A national medical supplies agency runs central warehouses where staff push crates between the shelves and the packing benches. It needs a low, flat-decked driverless carrier that finds its way by laser SLAM, because the floors are relaid too often for tape or buried wire. It works indoors on dry, dusty concrete among people on foot. It is on call day and night and moves about a tenth of the time.

The agency buys by open tender and looks after the fleet itself. Its depot technicians must be able to exchange worn parts with hand tools. Staff on either side need an emergency stop within reach. The carrier rides in goods lifts rated at 300 kg and charges at the agency's existing stations.

The maker is a machinery builder with machining, fabrication, painting and electronics assembly. Regular suppliers provide castings, forgings, mouldings, extrusions, rubber, springs and drive components.

| Need | Target or limit |
|---|---|
| Payload | 200 kg; centre within 100 mm of the deck's middle, up to 600 mm above it |
| Load unit | 600 × 400 mm crates, slid on from any side |
| Size over everything | 900 × 650 × 350 mm at most |
| Turning on the spot | within a 1,100 mm cross aisle |
| Own mass | 90 kg at most |
| Speed | at least 2 m/s empty, 1 m/s loaded |
| Floor | 3° ramps, 5 mm unevenness |
| Running time | 32 h on a charge |
| Charger | 24 V class: 29.2 V, 20 A, M24 round plug with pilot contacts |
| Personnel detection | PL d, stopping before contact when driving forward |
| Battery exchange | one person, 30 minutes |
| Volume | 300 a year |
| Cost | EUR 9,000 works cost; EUR 15,000 for all dedicated tooling |

## Design

**What the brief asks of the machine**

The mass budget is 70 kg, but a first tally of the pieces comes to about 80 kg, so I work the loads with 80. Loaded, that is 280 kg.

- A 3° ramp pulls with 280 × 9.81 × sin 3° = 144 N. Rolling drag at an assumed 2% adds 55 N.
- The hard cases are a tall load 100 mm forward during a stop, an empty robot that needs grip, and a floor that is not flat.

**Decisions**

1. **Two driven wheels on the middle axle.** One steered wheel ahead of a fixed rear axle would turn the 775 mm body about that axle and sweep about 1,460 mm. Wheels driven at different speeds turn it about its middle. A body at the full 900 × 650 mm would still sweep 1,110 mm, so I hold it to 775 × 560 mm.

2. **The payload presses the drive wheels down.** A loaded start up a ramp uses 285 N of grip (199 N to climb and 86 N to gain speed), which at a friction of 0.42 needs 680 N on the tyres. Springs that gave this all the time would leave the empty robot (785 N) only about 100 N on its castors. Instead, a rocking arm on each side carries the drive wheel 188 mm behind its pivot and a castor ahead of it. The tyre takes about 80/(80 + 188) = 30% of what the payload puts on the pivot. A small spring on the arm's tail, 84 N when level, helps the empty robot. I estimate 220 N a tyre empty and 350 to 465 N with the load on the centre line. A load 100 mm to one side leaves the lighter tyre about 260 N.

3. **Travel for real floors.** The arms swing ±2.5°, which is 188 × sin 2.5° = 8.2 mm at the wheel. The rear castors are sprung, with 450 N of preload and 8 mm of travel, so both carry when the floor twists under a centred load. With it 100 mm forward they share 528 N, and a 5 mm twist, which takes 450 + 5 × 52 = 710 N, lifts one. The pivot runs on two 16 × 16 mm bronze bushes; 1.6 kN over both is about 3 MPa.

4. **The gearbox sits inside the wheel.** The two motors lie in line and leave 74 mm between their ends. An ordinary gearbox about 70 mm long on each side would not fit there. At the full 650 mm width it would leave some 24 mm, and the wheel would hang on its output shaft. A hub gearbox carries the wheel on two bearings either side of the planets.

| Axis | Needed | Available |
|---|---|---|
| Travel, loaded, 3° up | 199 N | 1.27 N m × 10 × 0.9 = 11.4 N m a wheel, 285 N in all |
| Speed | 2 m/s | 300 rpm × 0.503 m = 2.5 m/s |
| Turn at 1 rad/s², loaded | about 21 N m plus castor drag | 285 N × 0.23 m = 66 N m |
| Parking on 3° | 144 N | spring brakes: 2 × 1 × 10 / 0.08 = 250 N |

5. **Battery on the floor behind the motors, electronics above them.** A battery over the motors would need 131 mm for the swinging motor, 156 for itself, 65 for clamp, fuses and leads, and 6 for the deck. That is 358 mm, over the limit. Low and aft, its 12.5 kg also holds the tail down. It lifts out once the deck and its retainer are off.

6. **An aluminium deck on a steel frame.** The 6.35 mm 5052 deck weighs 7 kg. Steel of equal stiffness, 4.4 mm, would weigh 14 kg and take most of the mass reserve. Ten countersunk screws leave nothing for a crate to catch on. Rails and six posts carry the load into a welded S235 chassis: two posts stand by the pivots, two between pivots and axle, two on the rear castor pads.

7. **One safety scanner, in a slot at the front.** It sees about 220°. A second one would cover the rear, but it is among the dearest parts, and the cost aim speaks against it. The robot backs at no more than 0.1 m/s behind a contact strip. Loaded, it then runs on 280 × 0.1² / (2 × 218) = 6 mm on the level, and 19 mm down a 3° ramp, so the 4 mm strip must be thicker.

8. **Folded and rolled sheet covers.** A moulded shell this size would use up the tooling money alone. Cut sheet needs no tool of its own. Of the covers, only the face is acrylic, because a steel one would screen the radio antenna behind it. The stop buttons sit in side pockets with their heads level with the contact strip, so a flat palm reaches them and they add no width. They sit 220 mm above the floor, a reach still to be agreed with the agency.

9. **Bought parts.** Motors, hub gearboxes, drivers, castors (150 kg each, about 1.1 kN carried at most), scanner, safety relay, computer and battery are catalogue items that a tender buyer can get again.

10. **Cables.** Motor and encoder leads hang in free loops between arm and frame. The upper shell's power leads unplug at one socket. Long runs pass clips on the rear posts, clear of the battery's way out.

**Making**

- Tray, ribs, members and brackets: laser cut, folded where needed and MIG welded; tabs and slots locate ribs and members. Tray and head-bracket threads and dowel holes are finished after welding.
- Arms: 9.53 mm plate, with both bores and the bolt circle machined in one holding.
- Clevises: folded, then both lugs reamed in line.
- Sleeves, pins, guide rods and rims: turned.
- Tyres: TPU injected over the rim, which has a ridge against side load. This is the main dedicated tool.
- Skirts and upper shell: blanks brushed while flat, then flanged, rolled and powder coated. The face is draped hot over a form.
- Deck: laser cut, edges routed, countersunk and anodised.
- Rubber washers and foam cushions: cut on steel-rule dies.

**Assembly and service**

1. Weld and coat the chassis, then press in its clinch nuts.
2. Build each arm with pivot, gearbox, motor, wheel and castor on the bench.
3. Fit the rear castors and guide rods. Lower the arms in and screw the clevises from below.
4. Add springs, wheel gates and guards, then drivers, scanner and the loaded electronics tray.
5. Slide on the skirts; fit head, deck rails and upper shell.
6. Lower in the battery, clamp it, and screw down the deck.

With covers, guard and gate off, a wheel comes out sideways. Its eight screws need a hex key; how to change the pressed pivot bushes by hand has to be worked out.

**Check against the brief**

| Target | Verdict |
|---|---|
| Payload 200 kg | Not fully shown. By calculation it stays upright in a controlled stop, 218/280 = 0.78 m/s²: a load 100 mm forward and 600 mm up tips with 200 × 0.78 × 0.84 = 131 N m against about 270 N m holding. To be tested if the spring brakes close at speed: 150 N m, and rolling drag adds about 30, which makes 180 N m in all. Brakes of 1.5 N m would make 225 N m before the drag, which is too near, and those of 1 N m still park with 250 N. Tipping in curves and the strength of arms and rails aren't worked out yet |
| Crates | Missed with a heavy crate on one edge: the deck is flat, 759 × 552 mm, but such a crate can lift the far side of the empty robot. Low feet under the sides and both ends must keep it from going over; their height over ramps, and how far it leans before they touch, have to be worked out, and then tested with 200 kg at each edge. The model that follows doesn't have them yet, and this holds up its release. From the front, crates over about 53 kg bow its nose until the arms' stops hold it |
| Size | Met: 775 × 560 × 300 mm, within 900 × 650 × 350 |
| Cross aisle | Met: sweeps less than its 956 mm diagonal, of 1,100 |
| Mass 90 kg | To be weighed: budget 70 kg, tally about 80 kg. Loaded, that is 280 of the goods lift's 300 kg |
| Speed | Met by calculation: 2.5 m/s empty against 2, limited to 1.2 m/s loaded against 1 |
| Ramps, unevenness | To be tested: 285 N against 199 N, 8.2 mm of wheel travel |
| 32 h | To be tested: work ends at a tenth of the charge, so 0.9 × 1,536 Wh at a mean 41.4 W is 33 h. Both contactors (4 W) open while it waits; always closed, they would make the mean 45 W and end the work after 31 h. That is an hour to spare on an estimated mean, which has to be measured; 5% less capacity with age misses 32 h, so the battery must grow |
| Charger | Met for 29.2 V and 20 A: M24 socket for 35 A with pilots, 25 A fuse. Its contacts have to be matched to the stations' plug |
| PL d, stopping | To be tested. Empty from 2.5 m/s: 1.6 m plus 0.4 m of reaction, inside a 4.2 m field. Loaded from 1.2 m/s down 3°: 2 × 109 − 144 = 74 N take 2.9 m, inside 3.3 m. The motors' full 143 N a tyre would take 1.6 m with a centred load, but with the load 100 mm to one side the lighter tyre would slide. PL d itself isn't shown: the failure rates from scanner and deck sensors to drivers have to be added up |
| Battery exchange | To be tested: ten deck screws, four retainer screws |
| 300 a year | Not shown: cut sheet and bought drives suit it, but the shop hours for six a week have to be worked out |
| Cost and tooling | Not costed; served by the single scanner and the sheet covers. Both sums are due before release |

**Weak spots**

- Standing loads take about 29 W before converter losses and the drivers' logic (still to be measured), and 33 W with the contactors closed, which leaves at most 12 W of the mean for driving. A busier robot runs for less time.
- About 53 kg on the front edge alone bows the empty robot's nose: 98 N m / 0.187 m. The arms' stops end this at 2.5°, with the deck's edge 187 × sin 2.5° = 8 mm lower. To tip further, over the front castors, the load must lift tyres and rear castors (98 / 0.512 = 191 N): (440 × 0.268 + 191 × 0.592) / 0.108 = 2.1 kN, less than a tenth above 200 kg. After backing, 785 × 0.242 / 0.116 = 1.6 kN on the rear edge tips it, so both ends need the low feet too.
- If the deck sensors miss a load, a stop from 2.5 m/s fits the field on the level (3.5 m), but not down a 3° ramp. So the controller stays below 1.2 m/s until the motor torque in a start on the level also shows it empty: a full load takes 280/80 = 3.5 times the push. The safety relay doesn't watch this torque.
- If the spring brakes close at speed, the empty robot skids. Even at 1 N m they ask 250 N of tyres that press with 440 N, a friction of 0.57, so the slide has to be measured.
- Empty, the rear castors stay on their stops, and a twisted floor can lift one, as it can with the load 100 mm forward. Empty they share only 191 N, and 5 mm takes 260 N even without preload, so a softer spring with less preload has to be worked out.
- With the load 100 mm to one side, a full stop would ask the lighter tyre for a friction of 143/260 = 0.55. So loaded stops ask only 0.42 × 260 = 109 N a tyre, or 8.7 N m; on a floor with less grip it still slides, so the grip of the dusty concrete has to be measured and the fields set by it. The 3.3 m field that this needs costs time: the last 3 m to a bench go at 0.1 m/s and take 30 s.
- The vents have no dust filters; what settles inside has to be tested.

design.py (build123d, millimetres) builds the pieces and their assembly, and ends with product, the parts list, where each made piece names the folder of its shop programs. Its other words: bodies: what moves as one, the first standing still; joins: how the copies of a body hold; joints: a tree, each at 0 in the pose drawn; stops: copies that meet at the end of a range; couples: gears, screws, belts and cables; rolls: how it runs on the floor; springs: their two ends; cables: drawn only; order: each copy with the way it comes from, and how far; show: about six seconds of the product at work; along: threaded on before the wire is fixed; carries: the load of its use; yearly: how many are made in a year; spec: the ratings, loads, sizes and flows of such a product; drives: what moves each axis; tools: tool points with their payload. Part 1 of 4:

FILE: design.py
"""Laser SLAM warehouse AGV for 200 kg. The front looks toward -y; the robot's left is +x. Of the two drives, the first is the left one."""

import math

from build123d import *


LENGTH, WIDTH, HEIGHT = 775, 560, 300
SIDES = (1, -1)

# Sheet and plate gauges
SKIN, STRAP, FRAME, TRAY, CLEVIS, PLATE, ARM = 1.52, 1.9, 3.04, 3.42, 4.76, 6.35, 9.53
RELIEF = 2  # notch at the end of a flange
EDGE_BREAK = 0.3  # on the cut edges that a hand meets: brushed on the large blanks, routed on the deck
SMALL_RIM = 40  # holes with a shorter rim take a screw, nut, dowel or lead, or vent a post
CLEAR = {3: 3.4, 4: 4.5, 5: 5.5, 6: 6.6, 8: 9}  # clearance holes by thread
PITCH = {3: 0.5, 4: 0.7, 5: 0.8, 6: 1, 8: 1.25, 12: 1.75}  # ISO coarse threads
CLINCH = {4: (5.4, 7.9, 2), 6: (8.7, 11, 4)}  # clinch nuts: shank, body, height
WELD_NUT = {5: (7, 10, 4), 8: (10.5, 14, 6.5)}  # DIN 929: pilot, across flats, height
COVER_HOLE = 6.6  # for M5, with play to set the seams
STANDOFF_D, STANDOFF_L = 4.2, 10  # clinch standoff M3

# Plan: straight sides between bowed ends. An end is (nose from the middle, radius of the bow, radius of the corners).
STRIP_T, STRIP_H, STRIP_BREAK_X, STRIP_GAP = 4, 22, -198, 4
HALF = WIDTH / 2 - STRIP_T
INSIDE = HALF - SKIN
BOW = (LENGTH / 2 - STRIP_T, 1500, 20)
BROW = (375.5, 2600, 16)
LAND = 3  # straight between bow and corner, for the rolls
SKIRT_Z, LEDGE_Z, HEAD_Z = 18, 160, 190
DECK_Z = HEIGHT - PLATE
SEAM = 0.8  # gap between covers
SLOT_END_Y = -165
LIP, LIP_FRONT_Y, LIP_REAR_Y = 14, -140, 320  # flanges along the waist seam

# Deck
RAIL_X, RAIL_SCREWS_Y = 146, (-268, 138, 352)
LOAD_SENSOR_Y, LOAD_SENSOR_HOLE = -87, 13.5  # in line with the screws, two sensors look up through the deck
LOAD_SENSOR_D, LOAD_SENSOR_L, LOAD_SENSOR_SUNK, LOAD_SENSOR_PITCH = 12, 28, 1, 1  # M12 x 1 barrel
OUTRIGGER_SCREW_X, OUTRIGGER_Y = 208, 225
SINK_D = 13.44  # countersink for ISO 10642 M6
DECK_CHAMFER = 1

# Face and eyes
FACE_T, FACE_END_Y = 3, -300
FACE_INSET = SKIN + SEAM  # the upper shell slides over its ends
FACE_SCREW_Y, FACE_SCREWS_Z = -320, (212, 268)
SPACER_D, SPACER_L, SPACER_PLAY = 7.1, 6, 0.6  # clinch standoffs M5 that keep the shell's screws off the acrylic
FACE_LUG_X, FACE_LUG, FACE_LUG_HOLE_AT = 125, (40, 24, 6), 14
SHELL_FRONT_Y = -345
EYE_X, EYE_Z, EYE_R, EYE_LEAN, EYE_STEP, EYE_LAMPS = 201, 269, 100, 15, 10, 6
LAMP_D, LAMP_H, LAMP_PROUD, LAMP_HOLE = 8, 11, 0.5, 9.5
LAMP_LEGS, LAMP_LEG_HOLE = 2.54, 0.9
BOARD_T, BOARD_HOLE = 1.6, 3.2
EYE_BOARD_W, EYE_BOARD_TOP, EYE_BOARD_FOOT = 100, 8, -30
EYE_HOLES, EYE_SOCKETS = ((-15, -21), (15, -21)), ((-38, -22), (38, -22))
EYE_BRACKET_W, EYE_BRACKET_H, EYE_BRACKET_FOOT = 54, 69, 24
SLOT_WALL = ((270, -170), (175, -258), (40, -286))  # one half, from the side inward
LEDGE_REAR, FLOOR_REAR = ((262, -150), (165, -248)), ((262, -160), (165, -248))
HEAD_BRACKET_W, HEAD_BRACKET_H, HEAD_SCREW_Y, HEAD_DOWEL_Y = 20, 26, -238, -218
HEAD_TONGUE_W, HEAD_TONGUE_Y = 28, -208
FRONT_ANTENNA_X, FRONT_ANTENNA_Z, FRONT_ANTENNA_INSET = 70, 222, 26  # behind the face, beside the scanner's cap
EYE_LEAD_TOP, EYE_LEAD_FOOT, LEAD_HOLE, LEAD_BORE = (246, -332), (260, -332), 8, 6

# Sonars and the lead of the front strips
SONAR_X, SONAR_Z, SONAR_D, SONAR_HOLE = (123, 83, -83, -123), 117, 21, 18
SONAR_BODY_D, SONAR_L = 14, 24
STRIP_LEAD_X, STRIP_LEAD_Z, STRIP_LEAD_HOLE = -47, 76, 4
REAR_LEAD_X, REAR_LEAD_Z = -80, 34

# Pockets in the upper shell
POCKET_Y, POCKET_Z, POCKET_L, POCKET_H = 80, 220, 260, 84
POCKET_DEPTH, POCKET_LAP, WINDOW_R = 35, 1, 6  # the stop button's head stands level with the contact strip
STOP_AT, BUTTONS_AT, BUTTON_HOLE = -90, (10, 60), 22.3  # holes to IEC 60947-5-1
SERVICE_X, SERVICE_Z, SERVICE_L, SERVICE_H, SERVICE_DEPTH = 172, 210, 140, 62, 32  # beside the battery's way out
SWITCH_AT, CHARGE_AT, ANTENNA_AT, CHARGE_HOLE, ANTENNA_HOLE = -44, -2, 42, 24.2, 12.2  # for M24 and M12 barrels
VENT_PITCH, VENTS, VENT_W = 12, 8, 5
UPPER_VENTS, LOWER_VENTS = (VENT_PITCH / 2, 248, 60), (140, 132, 36)  # x of the first slot, z, height

# Chassis
TRAY_Z, TRAY_HALF_L, TONGUE_HALF_W, TONGUE_GAP = 28, 222, 115, 1.5
TRAY_WINDOW_W, TRAY_WINDOWS = 150, ((203, 230), (-298, 106))  # under battery and scanner: y, length
FLOOR_Z = TRAY_Z + TRAY
KERB_Z, EAR_Z, MID_EAR_Z, EAR_W, MID_EAR_W = 66, 152, 115, 47, 60
SKIRT_SCREWS = ((16, 100), (193, 58), (193, 140))  # y, z; the first goes into the wheel gate
WELL_X, WELL_HALF_L = (164, 259), 74  # the gearbox screws' heads swing down past its inner edge with 4.5 to spare
GATE_X, GATE_HALF_L, GATE_SCREW_X, GATE_SCREWS_Y = 240, 130, 252, (100, 120)
GUARD_X, GUARD_HALF_L, GUARD_TOP_Z, GUARD_FOOT_X, GUARD_CHEEK_Z, GUARD_SLOT = (190, 261), 85, 171, 243, 56, (118, 88)  # slot: width, height of its centre
STIFFENERS_Y, STIFFENER_H, STIFFENER_END_X = (112, -82), 18, 234
MEMBER_Y, MEMBER_H, MEMBER_STEP_X, MEMBER_END_X, MEMBER_TABS_X = 28, 46, (160, 170), 264, (60, 210)  # the pivot members lie this far ahead of and behind the pivots
RIB_X, RIB_Y, RIB_STEP_Y, RIB_TOP_Z, RIB_FLANGE_X, RIB_TABS_Y = 106, 52, 199, 135, 130, (100, 290)
RIB_WINDOWS = ((112, 84, 66, 56), (272, 62, 80, 28))  # y, z, length, height
CROSS_Y, CROSS_TABS_X = 208, (140, 235)
TAB_L, TAB_H, TAB_PLAY = 20, 3, 0.4
PAD_X, PAD_Y = (101, 262), (203, 336)
BRIDGE_L, BRIDGE_Y, BRIDGE_Z = 80, -304, 86
POST, POST_WALL, POST_R, CAP, CAP_T, VENT_HOLE = 25, 2.5, 4, 32, ARM, 4.5
RAIL_Y, RAIL_WEB_X, RAIL_W, RAIL_H, KEY_ACCESS = (-295, 366), 166, 34, 42, 14
RAIL_Z = DECK_Z - RAIL_H
STAY_X, STAY_Y = (60, 158), (-320, -348)
OUTRIGGER_W, OUTRIGGER_H, OUTRIGGER_TAB_W, OUTRIGGER_TAB_H, OUTRIGGER_END, SHELL_SCREW_Z = 42, 24, 24, 27, 16, 275

# Castors
CASTOR_X, CASTOR_Y, CASTOR_H, CASTOR_TRAIL = 190, 296, 100, 28
CASTOR_D, CASTOR_W, CASTOR_HUB, CASTOR_AXLE, CASTOR_BOLT_HEAD = 75, 30, 34, 8, 3.5
CASTOR_PLATE, CASTOR_HOLES, CASTOR_T, CASTOR_RACE_D, CASTOR_RACE_H = (77, 67), (61.5, 51.5), 3, 50, 9
PAD_TOP_Z = CASTOR_H + PLATE
CASTOR_SHELF = (84, 76)
# The rear pair is sprung: the wheel sits in a yoke, which a die spring holds against its stop up to 450 N. Places are (y, z) from the middle of the plate's top.
YOKE_PIVOT, YOKE_PIVOT_D, YOKE_STOP, YOKE_STOP_D, YOKE_SWING, YOKE_PLAY = (-18, -69), 10, (-42, -54), 6, 10, 0.3
CASTOR_SPRING_AT, CASTOR_SPRING_D, CASTOR_SPRING_BORE, CASTOR_SPRING_L = (-19, -32), 25, 12.5, 37  # ISO 10243 medium, 25 x 44 when free

# Wheel drives; sizes along the axle count outward from the swing arm's outer face
TRACK, WHEEL_D, WHEEL_W, TYRE_T, TYRE_R, TYRE_CROWN = 460, 160, 50, 8, 4, 0.5
AXLE_Z = WHEEL_D / 2
RIM_D = WHEEL_D - 2 * TYRE_T
RIM_RIDGE_W, RIM_RIDGE_H = 16, 2
RIM_AT, RIM_PCD, RIM_SCREWS, RIM_BORE_D, RIM_BORE_DEPTH = 21, 120, 8, 11, 12
ARM_FACE_X = TRACK / 2 - WHEEL_W / 2 - RIM_AT
ARM_X = ARM_FACE_X - ARM / 2
HUB_D, HUB_FLANGE_D, HUB_FLANGE_T, HUB_END, HUB_COVER_T = 100, 132, 8, 68, 4
PILOT_D, PILOT_L, SPINDLE_D, SPINDLE_T, SPINDLE_PCD, SPINDLE_SCREWS = 80, 10, 110, 12, 96, 6
BEARING_BORE, BEARING_D, BEARING_W, BEARINGS_AT = 65, 85, 10, (22, 56)  # 6813
SEAL_BORE, SEAL_W, SEAL_AT, SEAL_SQUEEZE = 72, 7, 14, 0.8
MODULE, SUN_TEETH, PLANET_TEETH, PLANETS, GEAR_AT, GEAR_W, PLANET_PIN = 0.7, 12, 54, 3, 36, 16, 10
RING_TEETH = SUN_TEETH + 2 * PLANET_TEETH
RATIO = RING_TEETH / SUN_TEETH
PLANET_R = MODULE * (SUN_TEETH + PLANET_TEETH) / 2
FIT = 0.04  # play of a pilot in its bore
MOTOR, MOTOR_PILOT_D, MOTOR_PILOT_L, MOTOR_PCD, MOTOR_FLANGE_T = 60, 50, 3, 70, 7  # 60 servo flange
MOTOR_L, BRAKE_L, ENCODER_L, SHAFT_D, SHAFT_L, KEY = 85, 30, 22, 14, 30, 5
STATOR_D, ROTOR_D, STACK = 52, 30, (-68, -18)
BRAKE_BORE = 12  # the rotor's shaft runs through the brake to the encoder
MOTOR_PLUG_AT, ENCODER_PLUG_AT, PLUG_L, PLUG_H = -72, -126, 30, 13

# Suspension: on each side one rocking arm carries the drive wheel and the front castor, and shares its pivot's load between them
# The body stands on the pivots, so they lie as far forward as the castors' sweep allows; a spring on the arm's tail gives the empty robot its grip.
PIVOT_Y, PIVOT_Z, SWING = -188, 62, 2.5  # the tyre rises or drops 10 from the plane of the castors
ARM_BOSS_R, ARM_SLOPE, ARM_BELLY, ARM_BELLY_R = 24, 58, 19, 10
ARM_R, ARM_FLAT, ARM_STEP_Y, ARM_TAIL_Y, ARM_TAIL_H = 57, 51, 62, 78, 14
ARM_BACK, ARM_BACK_R = ((-20, 52), (-150, 30), (-250, 50), (-328, 34)), 60  # its upper edge, from the axle
PIN_D, PIN_PLAY, PIN_PRESS, PIN_HEAD_D, PIN_HEAD_T, PIN_END = 16, 0.04, 0.03, 22, 3, 4
GROOVE_D, GROOVE_W, CIRCLIP_T = 15.2, 1.1, 1  # DIN 471
BUSH_D, BUSH_PRESS, BUSH_L, BUSH_FLANGE_D, BUSH_FLANGE_T = 22, 0.04, 16, 28, 3
SLEEVE_D, SLEEVE_SHOULDER_D, SLEEVE_L, END_PLAY = 32, 35, 68, 0.3
CLEVIS_IN = SLEEVE_L / 2 + BUSH_FLANGE_T + END_PLAY
CLEVIS_X = ARM_X + (SLEEVE_L - ARM) / 2  # the sleeve stands out toward the tyre, so that the wheels' load falls between its bushes
CLEVIS_L, CLEVIS_R, CLEVIS_SCREWS, CLEVIS_DOWELS, DOWEL_D, DOWEL_L = 46, 18, (34, 24), 28, 6, 10
ROD_X, ROD_Y, ROD_D, ROD_HEX, ROD_TOP_Z, ROD_THREAD_L, ROD_TAP_L = 170, 95, 12, 19, 143, 26, 15
LUG_Z, LUG_W, LUG_END_Y, LUG_HOLE = 71, 36, 114, 16  # the stop lug lies on the arm's step
SPRING_D, SPRING_WIRE, SPRING_COILS, SPRING_FREE_L = 30, 2.8, 6, 61  # 5.2 N/mm: 84 N level, 20 and 148 N at the stops
SEAT_D, SEAT_DEPTH = 31, 1.5  # the spring's recess in the lug
SEAT_Z = LUG_Z + PLATE - SEAT_DEPTH
STOP_D, STOP_BORE, DROOP_T, BUMP_L = 22, 11.6, 4, 32
STOP_WASHER = (13, 37, 3)  # ISO 7093 M12
STOP_REACH = (ROD_Y + STOP_D / 2 - PIVOT_Y) * math.tan(math.radians(SWING))
DROOP_Z = PIVOT_Z + (LUG_Z - PIVOT_Z) / math.cos(math.radians(SWING)) - STOP_REACH - DROOP_T
BUMP_Z = PIVOT_Z + (SEAT_Z - PIVOT_Z) / math.cos(math.radians(SWING)) + STOP_REACH
SPRING_L = BUMP_Z + BUMP_L - SEAT_Z

# Scanner
SCANNER_Y, SCANNER_D = -326, 68  # the slot leaves it about 220 degrees of view
SCANNER_BASE, SCANNER_BASE_H, SCANNER_H, SCANNER_HOLES, SCANNER_GAP = 80, 48, 95, 60, 3
SCAN_H, SCANNER_WINDOW_H = 67, 30  # the scan plane over its foot
SCANNER_Z = (LEDGE_Z + HEAD_Z) / 2 - SCAN_H
LEVELLERS = ((50, -8), (-50, -8), (0, 52))  # three studs, each with a nut under and over the plate; from the scanner's axis

# Battery
BATTERY, BATTERY_Y, BAY, BOX_H = (196, 296, 156), 203, (198, 298), 55
BATTERY_Z = FLOOR_Z + SKIN
BATTERY_TOP_Z = BATTERY_Z + BATTERY[2]
BATTERY_PORTS, PORT_H = {"plus": (45, -128), "minus": (80, -128), "data": (-60, -128), "charge": (5, -128)}, 10
RETAINER_Y, RETAINER_L, RETAINER_IN, RETAINER_SCREW_X, RETAINER_SCREWS_Y = 148, 86, 101, 122.5, (120, 172)
CUSHION, CUSHION_R, CUSHION_X, CUSHION_SQUEEZE = (30, 70, 8), 4, 72, 2
RETAINER_TOP_Z = BATTERY_TOP_Z + CUSHION[2] - CUSHION_SQUEEZE + STRAP
FUSES_X, FUSE, FUSE_HOLES, FUSE_STUD_L = (45, 5, -35), (24, 46, 22), 62, 12  # main fuse, charge fuse, charge diode

# Electrics
MOUNT_X, MOUNTS_Y, MOUNT_D, MOUNT_H, MOUNT_PLATE = 120.5, (-189, 68), 15, 15, 1.5
SHELF_Z = RIB_TOP_Z + MOUNT_H
SHELF_TOP_Z = SHELF_Z + FRAME
SHELF_X, SHELF_Y, SHELF_ARM_X, SHELF_ARM_Y, SHELF_WING = 128, (-228, 46), 108, 80, (156, 28)  # the wings carry the rail: reach, half width
GROMMET_AT, GROMMET_HOLE, GROMMET_BORE = (8, -64), 20, 17
CLIP_Z, CLIP_BASE, CLIP_T, CLIP_OPENING = 220, 20, 1.5, (16, 13)  # on the rear posts
EAR_T = 3  # mounting ears of the bought boxes
DRIVER_X, DRIVER_Y, DRIVER, DRIVER_HOLES = 195, 172, (100, 30, 88), (116, 18)  # on edge behind each wheel, open from above
DRIVER_PORTS = {
    "motor": (-36, -7), "plus": (-12, -7), "encoder": (12, -7), "can in": (36, -7),
    "minus": (-36, 7), "logic": (-12, 7), "safety": (12, 7), "can out": (36, 7),
}
IMU, IMU_HOLES = (36, 36, 18), 48
SPEAKER_AT, SPEAKER, SPEAKER_HOLES = (-215, 232), (52, 36, 48), 66
HOOD_SOCKET_AT, HOOD_SOCKET = (-SPEAKER_AT[0], SPEAKER_AT[1]), (52, 36, 24)  # on the speaker's holes in the other pad
HOOD_PORTS = {"switch": (13, -9), "charge": (-13, -9), "switch plug": (13, 9), "charge plug": (-13, 9)}
COMPUTER_AT, COMPUTER, COMPUTER_HOLES = (-62, -141), (96, 146, 46), (76, 158)
COMPUTER_PORTS = {"scanner": -58, "radio": -38, "controller": -14, "supply": 14}  # along its inner side
RADIO_AT, RADIO, RADIO_HOLES = (72, -196), (64, 50, 24), 76
RADIO_PORTS = {"computer": (-20, -12), "supply": (-20, 12), "rear antenna": (20, 12), "front antenna": (20, -12)}
CONTROLLER_AT, CONTROLLER, CONTROLLER_HOLES = (76, -108), (100, 96), (91, 87)
CONTROLLER_Z = SHELF_Z + STANDOFF_L
CONTROLLER_SOCKETS = {
    "sonar 1": (27, -39), "sonar 2": (9, -39), "sonar 3": (-9, -39), "sonar 4": (-27, -39),
    "supply": (-27, 39), "relay": (-9, 39), "battery": (9, 39), "speaker": (27, 39),
    "computer": (-41, -22), "can": (-41, 0), "imu": (-41, 22), "eyes": (41, -22),
}
DIN_Y, DIN_L, DIN_W, DIN_H, DIN_T, DIN_HOLES = -2, 368, 35, 7.5, 1, 280  # top-hat rail to EN 60715
DIN_Z = SHELF_TOP_Z + DIN_H
MODULE_L, MODULE_SHOULDER, TERMINAL_Y, TERMINAL_DEPTH, MODULE_GAP, END_CLAMP_W = 88, 42, 34, 1, 0.4, 6
TERMINAL, PLUG_TERMINAL = (7.5, 9), (7.5, 18)  # a screw terminal; the socket of a plug of up to eight poles
MONITOR_PORTS = {"left encoder": (36, -10), "right encoder": (12, -10), "left load": (36, 10), "right load": (12, 10)}  # on top of the safety relay
DIN_MODULES = {  # width, height, terminals on each shoulder
    "Distribution block": (34, 48, 4), "Contactor": (36, 60, 3), "Precharge relay": (17.5, 54, 2), "Drive fuses": (36, 58, 2), "Fuse block": (48, 58, 6),
    "Computer converter": (35, 54, 2), "Logic converter": (17.5, 54, 1), "Safety relay": (90, 58, 8),
}
DIN_ROW = ("Distribution block", "Contactor", "Contactor", "Precharge relay", "Drive fuses", "Fuse block", "Computer converter", "Logic converter", "Safety relay")
DIN_ROW_L = sum(DIN_MODULES[name][0] + MODULE_GAP for name in DIN_ROW)
DIN_X = [DIN_ROW_L / 2 - sum(DIN_MODULES[n][0] + MODULE_GAP for n in DIN_ROW[:k]) - (DIN_MODULES[name][0] + MODULE_GAP) / 2 for k, name in enumerate(DIN_ROW)]

UP, DOWN, FORE, AFT, LEFT, RIGHT = (0, 0, 1), (0, 0, -1), (0, -1, 0), (0, 1, 0), (1, 0, 0), (-1, 0, 0)
STANDS, HANGS = (Align.CENTER, Align.CENTER, Align.MIN), (Align.CENTER, Align.CENTER, Align.MAX)


# Sketches and places that several pieces share


def facing(origin, z_dir, x_dir=None):
    return Location(Plane(origin, x_dir=x_dir, z_dir=z_dir))


def grid(x, y):
    return [(i * x / 2, j * y / 2) for i in SIDES for j in SIDES]


def circle_of(diameter, count, start=0):
    return [(diameter / 2 * math.cos(a), diameter / 2 * math.sin(a)) for a in (math.radians(start + 360 * k / count) for k in range(count))]


def plan(front, rear, inset=0):
    """The body seen from above, inset from the covers' outside."""
    with BuildSketch() as sketch:
        with BuildLine():
            sides = []
            for way, (nose, bow, corner) in ((-1, front), (1, rear)):
                turn = math.asin((HALF - corner) / math.hypot(bow - corner, LAND)) - math.atan2(LAND, bow - corner)
                sin, cos, r = math.sin(turn), math.cos(turn), corner - inset
                a = Vector((bow - inset) * sin, way * (nose - bow + (bow - inset) * cos))
                b = a + Vector(cos, -way * sin) * LAND
                c = Vector(HALF - inset, b.Y - way * r * cos)
                ThreePointArc((-a.X, a.Y), (0, way * (nose - inset)), a)
                for s in SIDES:
                    Line((s * a.X, a.Y), (s * b.X, b.Y))
                    RadiusArc((s * b.X, b.Y), (s * c.X, c.Y), s * way * r)
                sides.append(c)
            for s in SIDES:
                Line(*[(s * c.X, c.Y) for c in sides])
        make_face()
    return sketch.sketch


def band(front, rear, inset, thickness, z):
    """A wall that follows the plan, at height z."""
    with BuildSketch(Plane.XY.offset(z)) as sketch:
        add(plan(front, rear, inset))
        add(plan(front, rear, inset + thickness), mode=Mode.SUBTRACT)
    return sketch.sketch


def on_bow(end, x, z, inset=0, way=-1):
    """A place on the front (way -1) or rear bow: z points out of the cover, y up."""
    nose, bow, _ = end
    out = Vector(x / (bow - inset), way * math.sqrt(1 - (x / (bow - inset)) ** 2), 0)
    return facing(Vector(0, way * (nose - bow), z) + out * (bow - inset), out, Vector(UP).cross(out))


def outline(points, plane=Plane.XY, radius=0):
    with BuildSketch(plane) as sketch:
        with BuildLine():
            Polyline(*points, close=True)
        make_face()
        if radius:
            fillet(sketch.vertices(), radius)
    return sketch.sketch


def half_section(*points):
    """Half the section of a round piece, as (radius, height)."""
    return outline(points, Plane.XZ)


def ring(bore, outside, z0, z1):
    return half_section((bore / 2, z0), (outside / 2, z0), (outside / 2, z1), (bore / 2, z1))


def folded(points, t, plane=Plane.XY):
    """The section of a bent sheet: one face runs through the points, the metal lies on their left, and each inside radius is t."""
    near = [Vector(p) for p in points]
    ways = [(b - a).normalized() for a, b in zip(near, near[1:])]
    lefts = [Vector(-w.Y, w.X) for w in ways]
    far = [p + (u + v) * (t / (1 + u.dot(v))) for p, u, v in zip(near, lefts[:1] + lefts, lefts + lefts[-1:])]
    with BuildSketch(plane) as sketch:
        with BuildLine():
            Polyline(*near, *far[::-1], close=True)
        make_face()
        for k in range(1, len(near) - 1):
            inner, outer = (far[k], near[k]) if ways[k - 1].cross(ways[k]).Z > 0 else (near[k], far[k])
            fillet(sketch.vertices().sort_by_distance(outer)[0], 2 * t)
            fillet(sketch.vertices().sort_by_distance(inner)[0], t)
    return sketch.sketch


def block(x0, x1, y0, y1, z0, z1):
    return Solid.make_box(abs(x1 - x0), abs(y1 - y0), abs(z1 - z0), Plane((min(x0, x1), min(y0, y1), min(z0, z1))))


def across(y):
    """The plane of a section seen from the front, at y; it extrudes toward the front."""
    return Plane.XZ.offset(-y)


def pan(length, width, depth, t):
    """A folded tray whose walls butt at the corners; the sizes are inside, and its floor's top lies on z = 0."""
    with BuildPart() as part:
        for plane, a, b in ((Plane.XZ, length / 2 + t, width / 2), (Plane.YZ, width / 2 + t, length / 2)):
            section = folded([(-a, depth), (-a, -t), (a, -t), (a, depth)], t, plane)
            extrude(section, amount=b - t - 1, both=True)
            for s in SIDES:
                extrude(outline([(s * a, t + RELIEF), (s * a, depth), (s * (a - t), depth), (s * (a - t), t + RELIEF)], plane), amount=b - 0.2, both=True)
    return part.part


def cut_edges(sheet):
    """The outline and the cut-outs of a sheet piece, on both of its sides, without its small holes."""
    owners = {}
    for face in sheet.faces():
        for edge in face.edges():
            owners.setdefault(edge, []).append(face)
    sides, edges = [face for face in sheet.faces() if face.area > PLATE * face.outer_wire().length], []
    for face in sides:
        for edge in face.edges():
            other = next((f for f in owners[edge] if f != face), face)
            if other.normal_at(edge @ 0.5).dot(face.normal_at(edge @ 0.5)) < 0.999:
                edges.append(edge)
            elif other not in sides:
                sides.append(other)
    return [edge for rim in Wire.combine(edges) if rim.length > SMALL_RIM for edge in rim.edges()]


def side_holes(places, diameter, reach=2 * PLATE):
    """Drills through both sides of the body at each (y, z)."""
    return [Solid.make_cylinder(diameter / 2, reach + 1, Plane((s * (HALF + 1), y, z), z_dir=(-s, 0, 0))) for s in SIDES for y, z in places]


def vents(first_x, z, height):
    """A row of upright slots through each half of the rear bow."""
    with BuildPart() as slot:
        with BuildSketch():
            SlotOverall(height, VENT_W, rotation=90)
        extrude(amount=2 * SKIN, both=True)
    return [on_bow(BOW, s * (first_x + k * VENT_PITCH), z, way=1) * slot.part for s in SIDES for k in range(VENTS)]


EYES = [on_bow(BROW, s * EYE_X, EYE_Z, FACE_INSET) for s in SIDES]
EYE_BOARD_DEPTH = LAMP_H - LAMP_PROUD + BOARD_T
EYE_BOARDS = [eye * Rot(0, 0, s * EYE_LEAN) * Pos(0, 0, -EYE_BOARD_DEPTH) for s, eye in zip(SIDES, EYES)]
LAMP_PLACES = [(EYE_R * math.sin(a), EYE_R * (math.cos(a) - 1)) for a in (math.radians(EYE_STEP * (k - (EYE_LAMPS - 1) / 2)) for k in range(EYE_LAMPS))]
LAMPS = [board * Pos(x, y, BOARD_T) for board in EYE_BOARDS for x, y in LAMP_PLACES]
SONARS = [on_bow(BOW, x, SONAR_Z) for x in SONAR_X]
SERVICE = on_bow(BOW, SERVICE_X, SERVICE_Z, SERVICE_DEPTH, way=1)
RAIL_SCREWS = [(s * RAIL_X, y) for s in SIDES for y in RAIL_SCREWS_Y]
DECK_SCREWS = RAIL_SCREWS + grid(2 * OUTRIGGER_SCREW_X, 2 * OUTRIGGER_Y)
LOAD_SENSORS = [(s * RAIL_X, LOAD_SENSOR_Y) for s in SIDES]
MEMBERS_Y = [PIVOT_Y + j * MEMBER_Y for j in SIDES]
MID_POSTS_Y = [STIFFENERS_Y[1] + (FRAME + POST) / 2, MEMBERS_Y[0] - (FRAME + POST) / 2]
CORNER_POSTS, MID_POSTS = [(s * RAIL_X, OUTRIGGER_Y) for s in SIDES], [(s * RAIL_X, y) for s in SIDES for y in MID_POSTS_Y]
HEAD_SCREWS, HEAD_DOWELS = ([(s * RAIL_X, y) for s in SIDES] for y in (HEAD_SCREW_Y, HEAD_DOWEL_Y))
FACE_LUGS = [on_bow(BROW, s * FACE_LUG_X, HEAD_Z + SKIN, FACE_INSET + FACE_T) * Rot(-90, 0, 0) for s in SIDES]
FACE_LUG_SCREWS = [tuple((lug * Pos(0, FACE_LUG_HOLE_AT, 0)).position)[:2] for lug in FACE_LUGS]
CASTORS = grid(2 * CASTOR_X, 2 * CASTOR_Y)
REAR_CASTORS, FRONT_CASTORS = CASTORS[::2], CASTORS[1::2]
CLEVIS_BOLTS = [(s * CLEVIS_X + x, PIVOT_Y + y) for s in SIDES for x, y in grid(*CLEVIS_SCREWS)]
CASTOR_BOLTS = [[(x + u, y + v) for u, v in grid(*CASTOR_HOLES)] for x, y in CASTORS]
GATE_BOLTS = [(s * GATE_SCREW_X, j * y) for s in SIDES for j in SIDES for y in GATE_SCREWS_Y]
RETAINER_BOLTS = [(s * RETAINER_SCREW_X, y) for s in SIDES for y in RETAINER_SCREWS_Y]
DOWELS = [(s * CLEVIS_X, PIVOT_Y + j * CLEVIS_DOWELS / 2) for s in SIDES for j in SIDES]
DRIVER_SCREWS = [(s * DRIVER_X + x, DRIVER_Y + y) for s in SIDES for x, y in grid(*DRIVER_HOLES)]
LEVEL_STUDS = [(x, SCANNER_Y + y) for x, y in LEVELLERS]
IMU_SCREWS = [(0, j * IMU_HOLES / 2) for j in SIDES]
SPEAKER_SCREWS, HOOD_SOCKET_SCREWS = ([(x + i * SPEAKER_HOLES / 2, y) for i in SIDES] for x, y in (SPEAKER_AT, HOOD_SOCKET_AT))
MOUNTS = [(s * MOUNT_X, y) for s in SIDES for y in MOUNTS_Y]
COMPUTER_SCREWS = [(COMPUTER_AT[0] + x, COMPUTER_AT[1] + y) for x, y in grid(*COMPUTER_HOLES)]
RADIO_SCREWS = [(RADIO_AT[0] + i * RADIO_HOLES / 2, RADIO_AT[1]) for i in SIDES]
DIN_SCREWS = [(i * DIN_HOLES / 2, DIN_Y) for i in SIDES]
CONTROLLER_SCREWS = [(CONTROLLER_AT[0] + x, CONTROLLER_AT[1] + y) for x, y in grid(*CONTROLLER_HOLES)]


# Covers; the skirts, the upper shell and the face have their origin on the floor under the robot's middle


def make_deck(deburred=True):
    with BuildPart() as deck:
        extrude(plan(BROW, BOW), amount=PLATE, dir=UP)
        chamfer(deck.edges().group_by(Axis.Z)[-1], DECK_CHAMFER)
        if deburred:
            chamfer(deck.edges().group_by(Axis.Z)[0], EDGE_BREAK)
        with Locations(*[(x, y, PLATE) for x, y in DECK_SCREWS]):
            CounterSinkHole(CLEAR[6] / 2, SINK_D / 2, counter_sink_angle=90)
        with Locations(*[(x, y, PLATE) for x, y in LOAD_SENSORS]):
            CounterSinkHole(LOAD_SENSOR_HOLE / 2, LOAD_SENSOR_HOLE / 2 + EDGE_BREAK, counter_sink_angle=90)
    return deck.part


def skirt(way, lip_y):
    """Half of the lower shell, with a flange along the top of each side; the halves meet on the axle line."""
    with BuildPart() as part:
        extrude(band(BOW, BOW, 0, SKIN, SKIRT_Z), amount=LEDGE_Z - SKIRT_Z, dir=UP)
        add(block(-WIDTH, WIDTH, way * SEAM / 2, -way * LENGTH, 0, HEIGHT), mode=Mode.SUBTRACT)
        add(block(-WIDTH, WIDTH, 0, lip_y + way * RELIEF, LEDGE_Z - 2 * SKIN - RELIEF, HEIGHT), mode=Mode.SUBTRACT)
        for s in SIDES:
            lip = [(s * HALF, LEDGE_Z - LIP), (s * HALF, LEDGE_Z), (s * (HALF - LIP), LEDGE_Z)][::s]
            extrude(folded(lip, SKIN, across(lip_y)), amount=abs(lip_y) - SEAM / 2, dir=(0, -way, 0))
        add(side_holes([(way * y, z) for y, z in SKIRT_SCREWS], COVER_HOLE), mode=Mode.SUBTRACT)
    return part.part


def make_front_skirt(deburred=True):
    with BuildPart() as part:
        add(skirt(-1, LIP_FRONT_Y))
        with Locations(*SONARS):
            Cylinder(SONAR_HOLE / 2, 4 * SKIN, mode=Mode.SUBTRACT)
        with Locations(on_bow(BOW, STRIP_LEAD_X, STRIP_LEAD_Z)):
            Cylinder(STRIP_LEAD_HOLE / 2, 4 * SKIN, mode=Mode.SUBTRACT)
        if deburred:
            chamfer(cut_edges(part.part), EDGE_BREAK)
    return part.part


def make_rear_skirt(deburred=True):
    with BuildPart() as part:
        add(skirt(1, LIP_REAR_Y))
        add(vents(*LOWER_VENTS), mode=Mode.SUBTRACT)  # air inlet and speaker grille
        with Locations(on_bow(BOW, REAR_LEAD_X, REAR_LEAD_Z, way=1)):
            Cylinder(STRIP_LEAD_HOLE / 2, 4 * SKIN, mode=Mode.SUBTRACT)
        if deburred:
            chamfer(cut_edges(part.part), EDGE_BREAK)
    return part.part


def behind(edge):
    """All that lies behind the rear edge of ledge or head floor."""
    half = [(WIDTH, LENGTH), (WIDTH, edge[0][1]), *edge]
    return outline(half + [(-x, y) for x, y in half[::-1]])


def make_ledge():
    with BuildPart() as ledge:
        with BuildSketch():
            add(plan(BOW, BOW, SKIN + 0.1))
            add(behind(LEDGE_REAR), mode=Mode.SUBTRACT)
            with Locations((0, SCANNER_Y + SCANNER_D)):  # open to the rear, so that the skirt slides past the scanner
                SlotCenterToCenter(2 * SCANNER_D, SCANNER_D + 2 * SCANNER_GAP, rotation=90, mode=Mode.SUBTRACT)
            with Locations(EYE_LEAD_FOOT):
                Circle(LEAD_HOLE / 2, mode=Mode.SUBTRACT)
        extrude(amount=SKIN)
    return ledge.part


def make_upper_shell(deburred=True):
    foot = LEDGE_Z + SEAM
    with BuildPart() as shell:
        extrude(band(BROW, BOW, 0, SKIN, foot), amount=DECK_Z - SEAM - foot, dir=UP)
        add(block(-WIDTH, WIDTH, -LENGTH, SHELL_FRONT_Y, 0, HEIGHT), mode=Mode.SUBTRACT)
        add(block(-WIDTH, WIDTH, -LENGTH, SLOT_END_Y, 0, HEAD_Z), mode=Mode.SUBTRACT)  # scanner slot
        add(block(-WIDTH, WIDTH, -LENGTH, LIP_REAR_Y + RELIEF, 0, foot + 2 * SKIN + RELIEF), mode=Mode.SUBTRACT)
        for s in SIDES:
            lip = [(s * (HALF - LIP), foot), (s * HALF, foot), (s * HALF, foot + LIP)][::s]
            extrude(folded(lip, SKIN, across(LIP_REAR_Y)), amount=LIP_REAR_Y - SLOT_END_Y, dir=FORE)
        with BuildSketch(Plane.YZ):
            with Locations((POCKET_Y, POCKET_Z)):
                RectangleRounded(POCKET_L, POCKET_H, WINDOW_R)
        extrude(amount=WIDTH, both=True, mode=Mode.SUBTRACT)
        with BuildSketch(Plane(SERVICE)):  # window of the service pocket
            RectangleRounded(SERVICE_L, SERVICE_H, WINDOW_R)
        extrude(amount=2 * SERVICE_DEPTH, mode=Mode.SUBTRACT)
        add(vents(*UPPER_VENTS), mode=Mode.SUBTRACT)  # air outlet
        add(side_holes([(j * OUTRIGGER_Y, SHELL_SCREW_Z) for j in SIDES] + [(FACE_SCREW_Y, z) for z in FACE_SCREWS_Z], COVER_HOLE), mode=Mode.SUBTRACT)
        if deburred:
            chamfer(cut_edges(shell.part), EDGE_BREAK)
    return shell.part


def make_side_pocket():
    with BuildPart() as pocket:
        add(pan(POCKET_L + 2 * POCKET_LAP, POCKET_H + 2 * POCKET_LAP, POCKET_DEPTH - SKIN, SKIN))
        with Locations(*[(x, 0) for x in (STOP_AT, *BUTTONS_AT)]):
            Hole(BUTTON_HOLE / 2)
    return pocket.part


def make_service_pocket():
    bow = BOW[1]
    with BuildPart() as pocket:
        add(pan(SERVICE_L + 2 * POCKET_LAP, SERVICE_H + 2 * POCKET_LAP, SERVICE_DEPTH, SKIN))
        with Locations((0, 0, SERVICE_DEPTH - bow)):  # its rim follows the rear bow
            Cylinder(bow - SKIN - 0.15, 2 * SERVICE_H, rotation=(90, 0, 0), mode=Mode.INTERSECT)
        for x, hole in ((SWITCH_AT, BUTTON_HOLE), (CHARGE_AT, CHARGE_HOLE), (ANTENNA_AT, ANTENNA_HOLE)):
            with Locations((x, 0)):
                Hole(hole / 2)
    return pocket.part


def make_face_panel():
    """Open slots in its ends slide over the spacers in the head's cheeks."""
    with BuildPart() as face:
        extrude(band(BROW, BOW, FACE_INSET, FACE_T, HEAD_Z), amount=DECK_Z - SEAM - HEAD_Z, dir=UP)
        add(block(-WIDTH, WIDTH, FACE_END_Y, LENGTH, 0, HEIGHT), mode=Mode.SUBTRACT)
        tips = [(lamp * Pos(0, 0, LAMP_H - LAMP_PROUD)).position for lamp in LAMPS]
        with Locations(*[on_bow(BROW, tip.X, tip.Z, FACE_INSET) for tip in tips]):
            Cylinder(LAMP_HOLE / 2, 4 * FACE_T, mode=Mode.SUBTRACT)
        with BuildSketch(Plane.YZ):
            with Locations(*[(FACE_END_Y, z) for z in FACE_SCREWS_Z]):
                SlotCenterToCenter(2 * (FACE_END_Y - FACE_SCREW_Y + SPACER_PLAY), SPACER_D + SPACER_PLAY)
        extrude(amount=WIDTH, both=True, mode=Mode.SUBTRACT)
    return face.part


def make_face_lug():
    """Its edge on y = 0 follows the inside of the face."""
    wide, deep, thick = FACE_LUG
    bow = BROW[1] - FACE_INSET - FACE_T
    with BuildPart() as lug:
        with BuildSketch() as sketch:
            Rectangle(wide, deep, align=(Align.CENTER, Align.MIN))
            fillet(sketch.vertices().group_by(Axis.Y)[-1], deep / 3)
            with Locations((0, bow)):
                Circle(bow, mode=Mode.INTERSECT)
            with Locations((0, FACE_LUG_HOLE_AT)):
                Circle(CLEAR[5] / 2, mode=Mode.SUBTRACT)  # for M4, with room for the acrylic to swell
        extrude(amount=thick)
    return lug.part


CHEEK_X = INSIDE - SPACER_L + SKIN


def make_head_floor(deburred=True):
    """The roof of the scanner slot; its two cheeks stand inside the ends of the face, its two tongues lie on the head brackets, and the scanner's cap passes through it."""
    cheek_w, cheek_h = 32, FACE_SCREWS_Z[-1] + 14 - HEAD_Z
    with BuildPart() as floor:
        with BuildSketch():
            add(plan(BROW, BOW, FACE_INSET + FACE_T + SEAM))
            add(behind(FLOOR_REAR), mode=Mode.SUBTRACT)
            with Locations(*[(s * RAIL_X, HEAD_TONGUE_Y) for s in SIDES]):
                RectangleRounded(HEAD_TONGUE_W, 2 * HEAD_TONGUE_W, 4, align=(Align.CENTER, Align.MAX))
            with Locations(*[(s * CHEEK_X, FACE_SCREW_Y) for s in SIDES]):
                Rectangle(2 * (2 * SKIN + RELIEF), cheek_w + 2 * RELIEF, mode=Mode.SUBTRACT)
            with Locations(HEAD_DOWELS[1]):
                SlotOverall(DOWEL_D + 4, DOWEL_D + 0.3, mode=Mode.SUBTRACT)
            for places, diameter in (([(0, SCANNER_Y)], SCANNER_D + 2 * SCANNER_GAP), ([EYE_LEAD_TOP], LEAD_HOLE), (HEAD_DOWELS[:1], DOWEL_D + 0.3), (HEAD_SCREWS, COVER_HOLE), (FACE_LUG_SCREWS, CLINCH[4][0])):
                with Locations(*places):
                    Circle(diameter / 2, mode=Mode.SUBTRACT)
        extrude(amount=SKIN)
        for s in SIDES:
            cheek = [(s * (CHEEK_X - LIP), 0), (s * CHEEK_X, 0), (s * CHEEK_X, cheek_h)][::s]
            extrude(folded(cheek, SKIN, across(FACE_SCREW_Y)), amount=cheek_w / 2, both=True)
        add(side_holes([(FACE_SCREW_Y, z - HEAD_Z) for z in FACE_SCREWS_Z], SPACER_D), mode=Mode.SUBTRACT)
        if deburred:
            chamfer(cut_edges(floor.part), EDGE_BREAK)
    return floor.part


def make_slot_wall():
    with BuildPart() as wall:
        extrude(folded([(-x, y) for x, y in SLOT_WALL] + list(SLOT_WALL[::-1]), SKIN), amount=HEAD_Z - LEDGE_Z - SEAM, dir=UP)
    return wall.part


def make_eye_bracket():
    """It has the holes for either eye, and for the front antenna."""
    with BuildPart() as bracket:
        extrude(folded([(0, EYE_BRACKET_H), (0, 0), (EYE_BRACKET_FOOT, 0)], SKIN, Plane.YZ), amount=EYE_BRACKET_W / 2, both=True)
        holes = [Vector(hole).rotate(Axis.Z, s * EYE_LEAN) for s in SIDES for hole in EYE_HOLES]
        with BuildSketch(Plane.XZ):
            with Locations(*[(hole.X, hole.Y + EYE_Z - HEAD_Z - SKIN) for hole in holes]):
                Circle(STANDOFF_D / 2)
            with Locations((0, FRONT_ANTENNA_Z - HEAD_Z - SKIN)):
                Circle(ANTENNA_HOLE / 2)
        extrude(amount=-SKIN, mode=Mode.SUBTRACT)
    return bracket.part


def strip(keep):
    """A length of contact strip, as it lies on the skirt."""
    with BuildPart() as part:
        extrude(plan(BOW, BOW, -STRIP_T), amount=STRIP_H, dir=UP)
        fillet(part.edges().group_by(Axis.Z)[0] + part.edges().group_by(Axis.Z)[-1], STRIP_T / 2)
        extrude(plan(BOW, BOW), amount=STRIP_H, dir=UP, mode=Mode.SUBTRACT)
        add(keep, mode=Mode.INTERSECT)
    return part.part


def make_front_strip():
    return strip(block(STRIP_BREAK_X + STRIP_GAP / 2, WIDTH, -LENGTH, -SEAM, 0, STRIP_H))


def make_corner_strip():
    return strip(block(-WIDTH, STRIP_BREAK_X - STRIP_GAP / 2, -LENGTH, -SEAM, 0, STRIP_H))


def make_rear_strip():
    return strip(block(-WIDTH, WIDTH, SEAM, LENGTH, 0, STRIP_H))


# Chassis


def make_base_tray(deburred=True):
    """Its tongues back both skirts against a knock; each wheel well is open to the side."""
    ear, gap, edge = TRAY_HALF_L - EAR_W, GATE_HALF_L + RELIEF, INSIDE - 2 * TRAY - RELIEF
    with BuildPart() as tray:
        extrude(folded([(-INSIDE, EAR_Z), (-INSIDE, TRAY_Z), (INSIDE, TRAY_Z), (INSIDE, EAR_Z)], TRAY, Plane.XZ), amount=TRAY_HALF_L, both=True)
        extrude(outline([(ear, HEIGHT), (ear, KERB_Z), (-ear, KERB_Z), (-ear, HEIGHT)], Plane.YZ, 6), amount=WIDTH, both=True, mode=Mode.SUBTRACT)  # leaves the ears for the skirts
        add([block(s * edge, s * WIDTH, -gap, gap, 0, HEIGHT) for s in SIDES], mode=Mode.SUBTRACT)  # room for the wheel gates
        with BuildSketch(Plane.XY.offset(TRAY_Z)):
            Rectangle(2 * TONGUE_HALF_W, LENGTH)
            add(plan(BOW, BOW, SKIN + TONGUE_GAP), mode=Mode.INTERSECT)
        extrude(amount=TRAY)
        with BuildSketch(Plane.XY.offset(TRAY_Z)):
            with Locations(*[(s * HALF, 0) for s in SIDES]):  # wheel wells
                RectangleRounded(2 * (HALF - WELL_X[0]), 2 * WELL_HALF_L, 8)
            for y, length in TRAY_WINDOWS:
                with Locations((0, y)):
                    RectangleRounded(TRAY_WINDOW_W, length, 20)
            with Locations(*[p for y in RIB_TABS_Y for p in grid(2 * RIB_X + FRAME, 2 * y)]):
                Rectangle(FRAME + TAB_PLAY, TAB_L + TAB_PLAY)
            tabs = [(x, CROSS_Y + FRAME / 2) for x in CROSS_TABS_X] + [(x, y) for x in MEMBER_TABS_X for y in MEMBERS_Y]
            with Locations(*[(s * x, y) for s in SIDES for x, y in tabs]):
                Rectangle(TAB_L + TAB_PLAY, FRAME + TAB_PLAY)
            with Locations(*DOWELS[1::2]):  # each clevis's second dowel stands in a slot
                SlotOverall(DOWEL_D + 2, DOWEL_D + 0.2, rotation=90)
            for places, diameter in ((GATE_BOLTS, CLINCH[6][0]), (CLEVIS_BOLTS, CLEAR[6]), (DOWELS[::2], DOWEL_D + 0.03), (DRIVER_SCREWS + IMU_SCREWS, 3), (MID_POSTS, VENT_HOLE), ([(s * ROD_X, ROD_Y) for s in SIDES], CLEAR[8])):
                with Locations(*places):
                    Circle(diameter / 2)
        extrude(amount=TRAY, mode=Mode.SUBTRACT)
        add(side_holes([(j * y, z) for j in SIDES for y, z in SKIRT_SCREWS[1:]], WELD_NUT[5][0]), mode=Mode.SUBTRACT)
        if deburred:
            rims = tray.faces().sort_by(Axis.Z)[0].inner_wires()
            mouths = [rims.sort_by_distance((x, y, TRAY_Z))[0] for x, y in DRIVER_SCREWS + IMU_SCREWS + DOWELS + MID_POSTS]  # open from below
            chamfer(cut_edges(tray.part) + [edge for mouth in mouths for edge in mouth.edges()], EDGE_BREAK)
    return tray.part

def make_wheel_gate():
    """It bridges the wheel well and holds the skirts at their seam; with it off, the wheel comes out sideways."""
    mid = MID_EAR_W / 2
    half = [(GATE_HALF_L, 0), (GATE_HALF_L, KERB_Z), (mid, KERB_Z), (mid, MID_EAR_Z)]
    with BuildPart() as gate:
        extrude(folded([(GATE_X, FLOOR_Z), (INSIDE, FLOOR_Z), (INSIDE, MID_EAR_Z)], TRAY, Plane.XZ), amount=GATE_HALF_L, both=True)
        extrude(outline(half + [(-y, z) for y, z in half[::-1]], Plane.YZ, 6), amount=WIDTH, mode=Mode.INTERSECT)
        with BuildSketch(Plane.XY.offset(FLOOR_Z)):
            with Locations((sum(WELL_X) / 2, 0)):
                RectangleRounded(WELL_X[1] - WELL_X[0], 2 * WELL_HALF_L, 8)
            with Locations(*GATE_BOLTS[:4]):
                Circle(CLEAR[6] / 2)
        extrude(amount=TRAY, mode=Mode.SUBTRACT)
        add(side_holes([(j * y, z) for j in SIDES for y, z in SKIRT_SCREWS[:1]], WELD_NUT[5][0]), mode=Mode.SUBTRACT)
    return gate.part


def make_wheel_guard():
    """It keeps what the tyre throws off out of the body; its cheek straddles the gearbox, and its feet lie under the gate's screws."""
    (x0, x1), foot, wall, top = GUARD_X, FLOOR_Z + TRAY, GUARD_HALF_L, GUARD_TOP_Z
    half = [(GATE_HALF_L, foot + SKIN), (wall + SKIN, foot + SKIN), (wall + SKIN, top + SKIN)]
    with BuildPart() as guard:
        extrude(folded(half + [(-y, z) for y, z in half[::-1]], SKIN, Plane.YZ.offset(x1)), amount=x1 - x0 - SKIN - 0.2, dir=RIGHT)
        add(block(0, GUARD_FOOT_X, -LENGTH, LENGTH, 0, foot + 2 * SKIN + RELIEF), mode=Mode.SUBTRACT)
        add(block(0, x0 + 2 * SKIN + 1, -LENGTH, LENGTH, top - SKIN - RELIEF, HEIGHT), mode=Mode.SUBTRACT)
        extrude(folded([(x0 + LIP, top + SKIN), (x0, top + SKIN), (x0, GUARD_CHEEK_Z)], SKIN, Plane.XZ), amount=wall - SKIN - 1, both=True)
        add(block(x0, x0 + SKIN, 0.2 - wall, wall - 0.2, GUARD_CHEEK_Z, top - SKIN - RELIEF))
        with BuildSketch(Plane.YZ.offset(x0)):
            SlotCenterToCenter(2 * GUARD_SLOT[1], GUARD_SLOT[0], rotation=90)
        extrude(amount=SKIN, mode=Mode.SUBTRACT)
        with Locations(*[(x, y, foot + SKIN) for x, y in GATE_BOLTS[:4]]):
            Hole(CLEAR[6] / 2, SKIN)
    return guard.part


def make_pivot_member():
    """Two of them cross the tray, one on each side of the clevises, and take the posts' load to the pivots; the arms pass over their low ends."""
    end, low = MEMBER_END_X, STIFFENER_H
    half = [(end, 0), (end, low / 2), (end - low, low), (MEMBER_STEP_X[1], low), (MEMBER_STEP_X[0], MEMBER_H)]
    with BuildPart() as member:
        with BuildSketch():
            add(outline(half + [(-x, z) for x, z in half[::-1]]))
            with Locations(*[(s * x, 0) for s in SIDES for x in MEMBER_TABS_X]):
                Rectangle(TAB_L, 2 * TAB_H)
        extrude(amount=FRAME / 2, both=True)
    return member.part


def make_stiffener():
    """One lies on each side of a wheel well; they take the loads of guide rod and middle post to the ribs."""
    x0, x1 = RIB_X + FRAME, STIFFENER_END_X
    with BuildPart() as stiffener:
        extrude(outline([(x0, 0), (x1, 0), (x1, STIFFENER_H / 2), (x1 - STIFFENER_H, STIFFENER_H), (x0, STIFFENER_H)]), amount=FRAME / 2, both=True)
    return stiffener.part


def make_rib():
    """The rear left and, turned round, the front right rib; its flange carries a rubber mount and, at the rear, the battery retainer.
    At the front its two slots drop over the pivot members, and a third takes the scanner bridge's tab."""
    with BuildPart() as rib:
        extrude(folded([(RIB_X + FRAME, FLOOR_Z), (RIB_X + FRAME, RIB_TOP_Z - FRAME), (RIB_FLANGE_X, RIB_TOP_Z - FRAME)], FRAME, across(RIB_STEP_Y)), amount=RIB_STEP_Y - RIB_Y, dir=FORE)
        with BuildSketch(Plane.YZ.offset(RIB_X)):
            with Locations((RIB_Y, FLOOR_Z)):
                Rectangle(PAD_Y[1] - RIB_Y, CASTOR_H - FLOOR_Z, align=Align.MIN)
            with Locations(*[(y, FLOOR_Z) for y in RIB_TABS_Y]):
                Rectangle(TAB_L, 2 * TAB_H)
        extrude(amount=FRAME)
        with BuildSketch(Plane.YZ.offset(RIB_X)):
            for y, z, length, height in RIB_WINDOWS:
                with Locations((y, z)):
                    RectangleRounded(length, height, 10)
            with Locations(*[(-y, FLOOR_Z) for y in MEMBERS_Y]):
                Rectangle(FRAME + TAB_PLAY, 2 * MEMBER_H)
            with Locations((-BRIDGE_Y, BRIDGE_Z + CLEVIS / 2)):
                Rectangle(TAB_L + TAB_PLAY, CLEVIS + TAB_PLAY)
        extrude(amount=FRAME, mode=Mode.SUBTRACT)
        for places, diameter in ((MOUNTS[:2], CLEAR[4]), (RETAINER_BOLTS[:2], WELD_NUT[5][0])):
            with Locations(*[(x, abs(y), RIB_TOP_Z) for x, y in places]):
                Hole(diameter / 2, FRAME)
    return rib.part


def make_mirrored_rib():
    with BuildPart() as rib:
        mirror(make_rib(), Plane.YZ)
    return rib.part


def make_cross_member():
    x0, x1, corner = RIB_X + FRAME, INSIDE - TRAY, 6
    with BuildPart() as member:
        with BuildSketch():
            add(outline([(x0, FLOOR_Z), (x1 - corner, FLOOR_Z), (x1, FLOOR_Z + corner), (x1, CASTOR_H), (x0, CASTOR_H)]))
            with Locations(*[(x, FLOOR_Z) for x in CROSS_TABS_X]):
                Rectangle(TAB_L, 2 * TAB_H)
            with Locations(((x0 + x1) / 2, (FLOOR_Z + CASTOR_H) / 2)):
                SlotOverall(90, 30, mode=Mode.SUBTRACT)
        extrude(amount=FRAME / 2, both=True)
    return member.part


def make_castor_pad():
    """The rear left pad and, turned over, the rear right one; one takes the hood socket, the other the speaker."""
    with BuildPart() as pad:
        with BuildSketch():
            with Locations((PAD_X[0], PAD_Y[0])):
                RectangleRounded(PAD_X[1] - PAD_X[0], PAD_Y[1] - PAD_Y[0], 6, align=Align.MIN)
            for places, diameter in ((CASTOR_BOLTS[0], WELD_NUT[8][0]), (CORNER_POSTS[:1], VENT_HOLE), (CASTORS[:1], 36), (HOOD_SOCKET_SCREWS, 4)):
                with Locations(*places):
                    Circle(diameter / 2, mode=Mode.SUBTRACT)
        extrude(amount=PLATE / 2, both=True)
    return pad.part


def make_scanner_bridge():
    """It lies between the front ribs, with a tab in each."""
    with BuildPart() as bridge:
        with BuildSketch():
            with Locations((0, BRIDGE_Y)):
                RectangleRounded(2 * RIB_X, BRIDGE_L, 6)
                Rectangle(2 * (RIB_X + TAB_H), TAB_L)
            with Locations(*LEVEL_STUDS):
                Circle(5 / 2, mode=Mode.SUBTRACT)
        extrude(amount=CLEVIS)
    return bridge.part


def make_head_bracket():
    """Welded to the front of a post, it carries the head on a dowel and a screw."""
    post_y = MID_POSTS_Y[1] - POST / 2
    with BuildPart() as bracket:
        extrude(folded([(post_y, -HEAD_BRACKET_H), (post_y, 0), (HEAD_SCREW_Y - HEAD_BRACKET_W / 2, 0)], TRAY, Plane.YZ), amount=HEAD_BRACKET_W / 2, both=True)
        for y, diameter in ((HEAD_SCREW_Y, 5), (HEAD_DOWEL_Y, DOWEL_D - 0.02)):
            with Locations((0, y)):
                Hole(diameter / 2)
    return bracket.part


CORNER_POST_L, MID_POST_L = RAIL_Z - CAP_T - PAD_TOP_Z, RAIL_Z - CAP_T - FLOOR_Z


def post(length):
    with BuildPart() as part:
        with BuildSketch():
            RectangleRounded(POST, POST, POST_R)
            RectangleRounded(POST - 2 * POST_WALL, POST - 2 * POST_WALL, POST_R - POST_WALL, mode=Mode.SUBTRACT)
        extrude(amount=length)
    return part.part


def make_corner_post():
    return post(CORNER_POST_L)


def make_mid_post():
    return post(MID_POST_L)


def make_post_cap():
    with BuildPart() as cap:
        with BuildSketch():
            RectangleRounded(CAP, CAP, 4)
            Circle(8 / 2, mode=Mode.SUBTRACT)
        extrude(amount=CAP_T)
    return cap.part


def make_left_rail():
    """Its top flange runs on as a stay behind the face's upper edge."""
    lip = RAIL_WEB_X - RAIL_W
    with BuildPart() as rail:
        extrude(folded([(lip, 0), (RAIL_WEB_X, 0), (RAIL_WEB_X, RAIL_H), (lip, RAIL_H)], FRAME, across(RAIL_Y[1])), amount=RAIL_Y[1] - RAIL_Y[0], dir=FORE)
        with BuildSketch(Plane.XY.offset(RAIL_H - FRAME)):
            add(outline([(lip, RAIL_Y[0]), (lip, STAY_Y[0]), (STAY_X[0], STAY_Y[1]), (STAY_X[0], -LENGTH), (STAY_X[1], -LENGTH), (STAY_X[1], RAIL_Y[0])]))
            add(plan(BROW, BOW, FACE_INSET + FACE_T + SEAM), mode=Mode.INTERSECT)
        extrude(amount=FRAME, dir=UP)
        posts = (*MID_POSTS_Y, OUTRIGGER_Y)
        for places, z, diameter in ((RAIL_SCREWS_Y, RAIL_H, CLINCH[6][0]), ([LOAD_SENSOR_Y], RAIL_H, LOAD_SENSOR_D), (posts, RAIL_H, KEY_ACCESS), (posts, FRAME, CLEAR[8])):
            with Locations(*[(RAIL_X, y, z) for y in places]):
                Hole(diameter / 2, FRAME)
    return rail.part


def make_right_rail():
    with BuildPart() as rail:
        mirror(make_left_rail(), Plane.YZ)
    return rail.part


def make_outrigger():
    """It carries the deck's overhang, and the upper shell on its end tab."""
    end, w = INSIDE - OUTRIGGER_END, OUTRIGGER_W / 2
    with BuildPart() as outrigger:
        extrude(folded([(w, -OUTRIGGER_H), (w, 0), (-w, 0), (-w, -OUTRIGGER_H)], FRAME, Plane.YZ.offset(RAIL_WEB_X)), amount=end - RAIL_WEB_X, dir=LEFT)
        extrude(folded([(INSIDE, -OUTRIGGER_TAB_H), (INSIDE, 0), (end, 0)], FRAME, Plane.XZ), amount=OUTRIGGER_TAB_W / 2, both=True)
        with Locations((OUTRIGGER_SCREW_X, 0)):
            Hole(CLINCH[6][0] / 2)
        add(side_holes([(0, SHELL_SCREW_Z - DECK_Z)], WELD_NUT[5][0]), mode=Mode.SUBTRACT)
    return outrigger.part


def make_battery_box():
    with BuildPart() as box:
        add(pan(*BAY, BOX_H, SKIN))
    return box.part


def make_battery_retainer():
    foot, top = RIB_TOP_Z - RETAINER_TOP_Z, -STRAP
    half = [(RIB_FLANGE_X, foot), (RETAINER_IN, foot), (RETAINER_IN, top)]
    with BuildPart() as retainer:
        extrude(folded([(-x, z) for x, z in half] + half[::-1], STRAP, Plane.XZ), amount=RETAINER_L / 2, both=True)
        with Locations(*[(x, y - RETAINER_Y) for x, y in RETAINER_BOLTS]):
            Hole(CLEAR[5] / 2)
        with Locations(*[(x, j * FUSE_HOLES / 2) for x in FUSES_X for j in SIDES]):  # for flush clinch studs: nothing stands out toward the battery
            Hole(4 / 2)
    return retainer.part


def make_battery_cushion():
    with BuildPart() as cushion:
        with BuildSketch():
            RectangleRounded(*CUSHION[:2], CUSHION_R)
        extrude(amount=CUSHION[2])
    return cushion.part
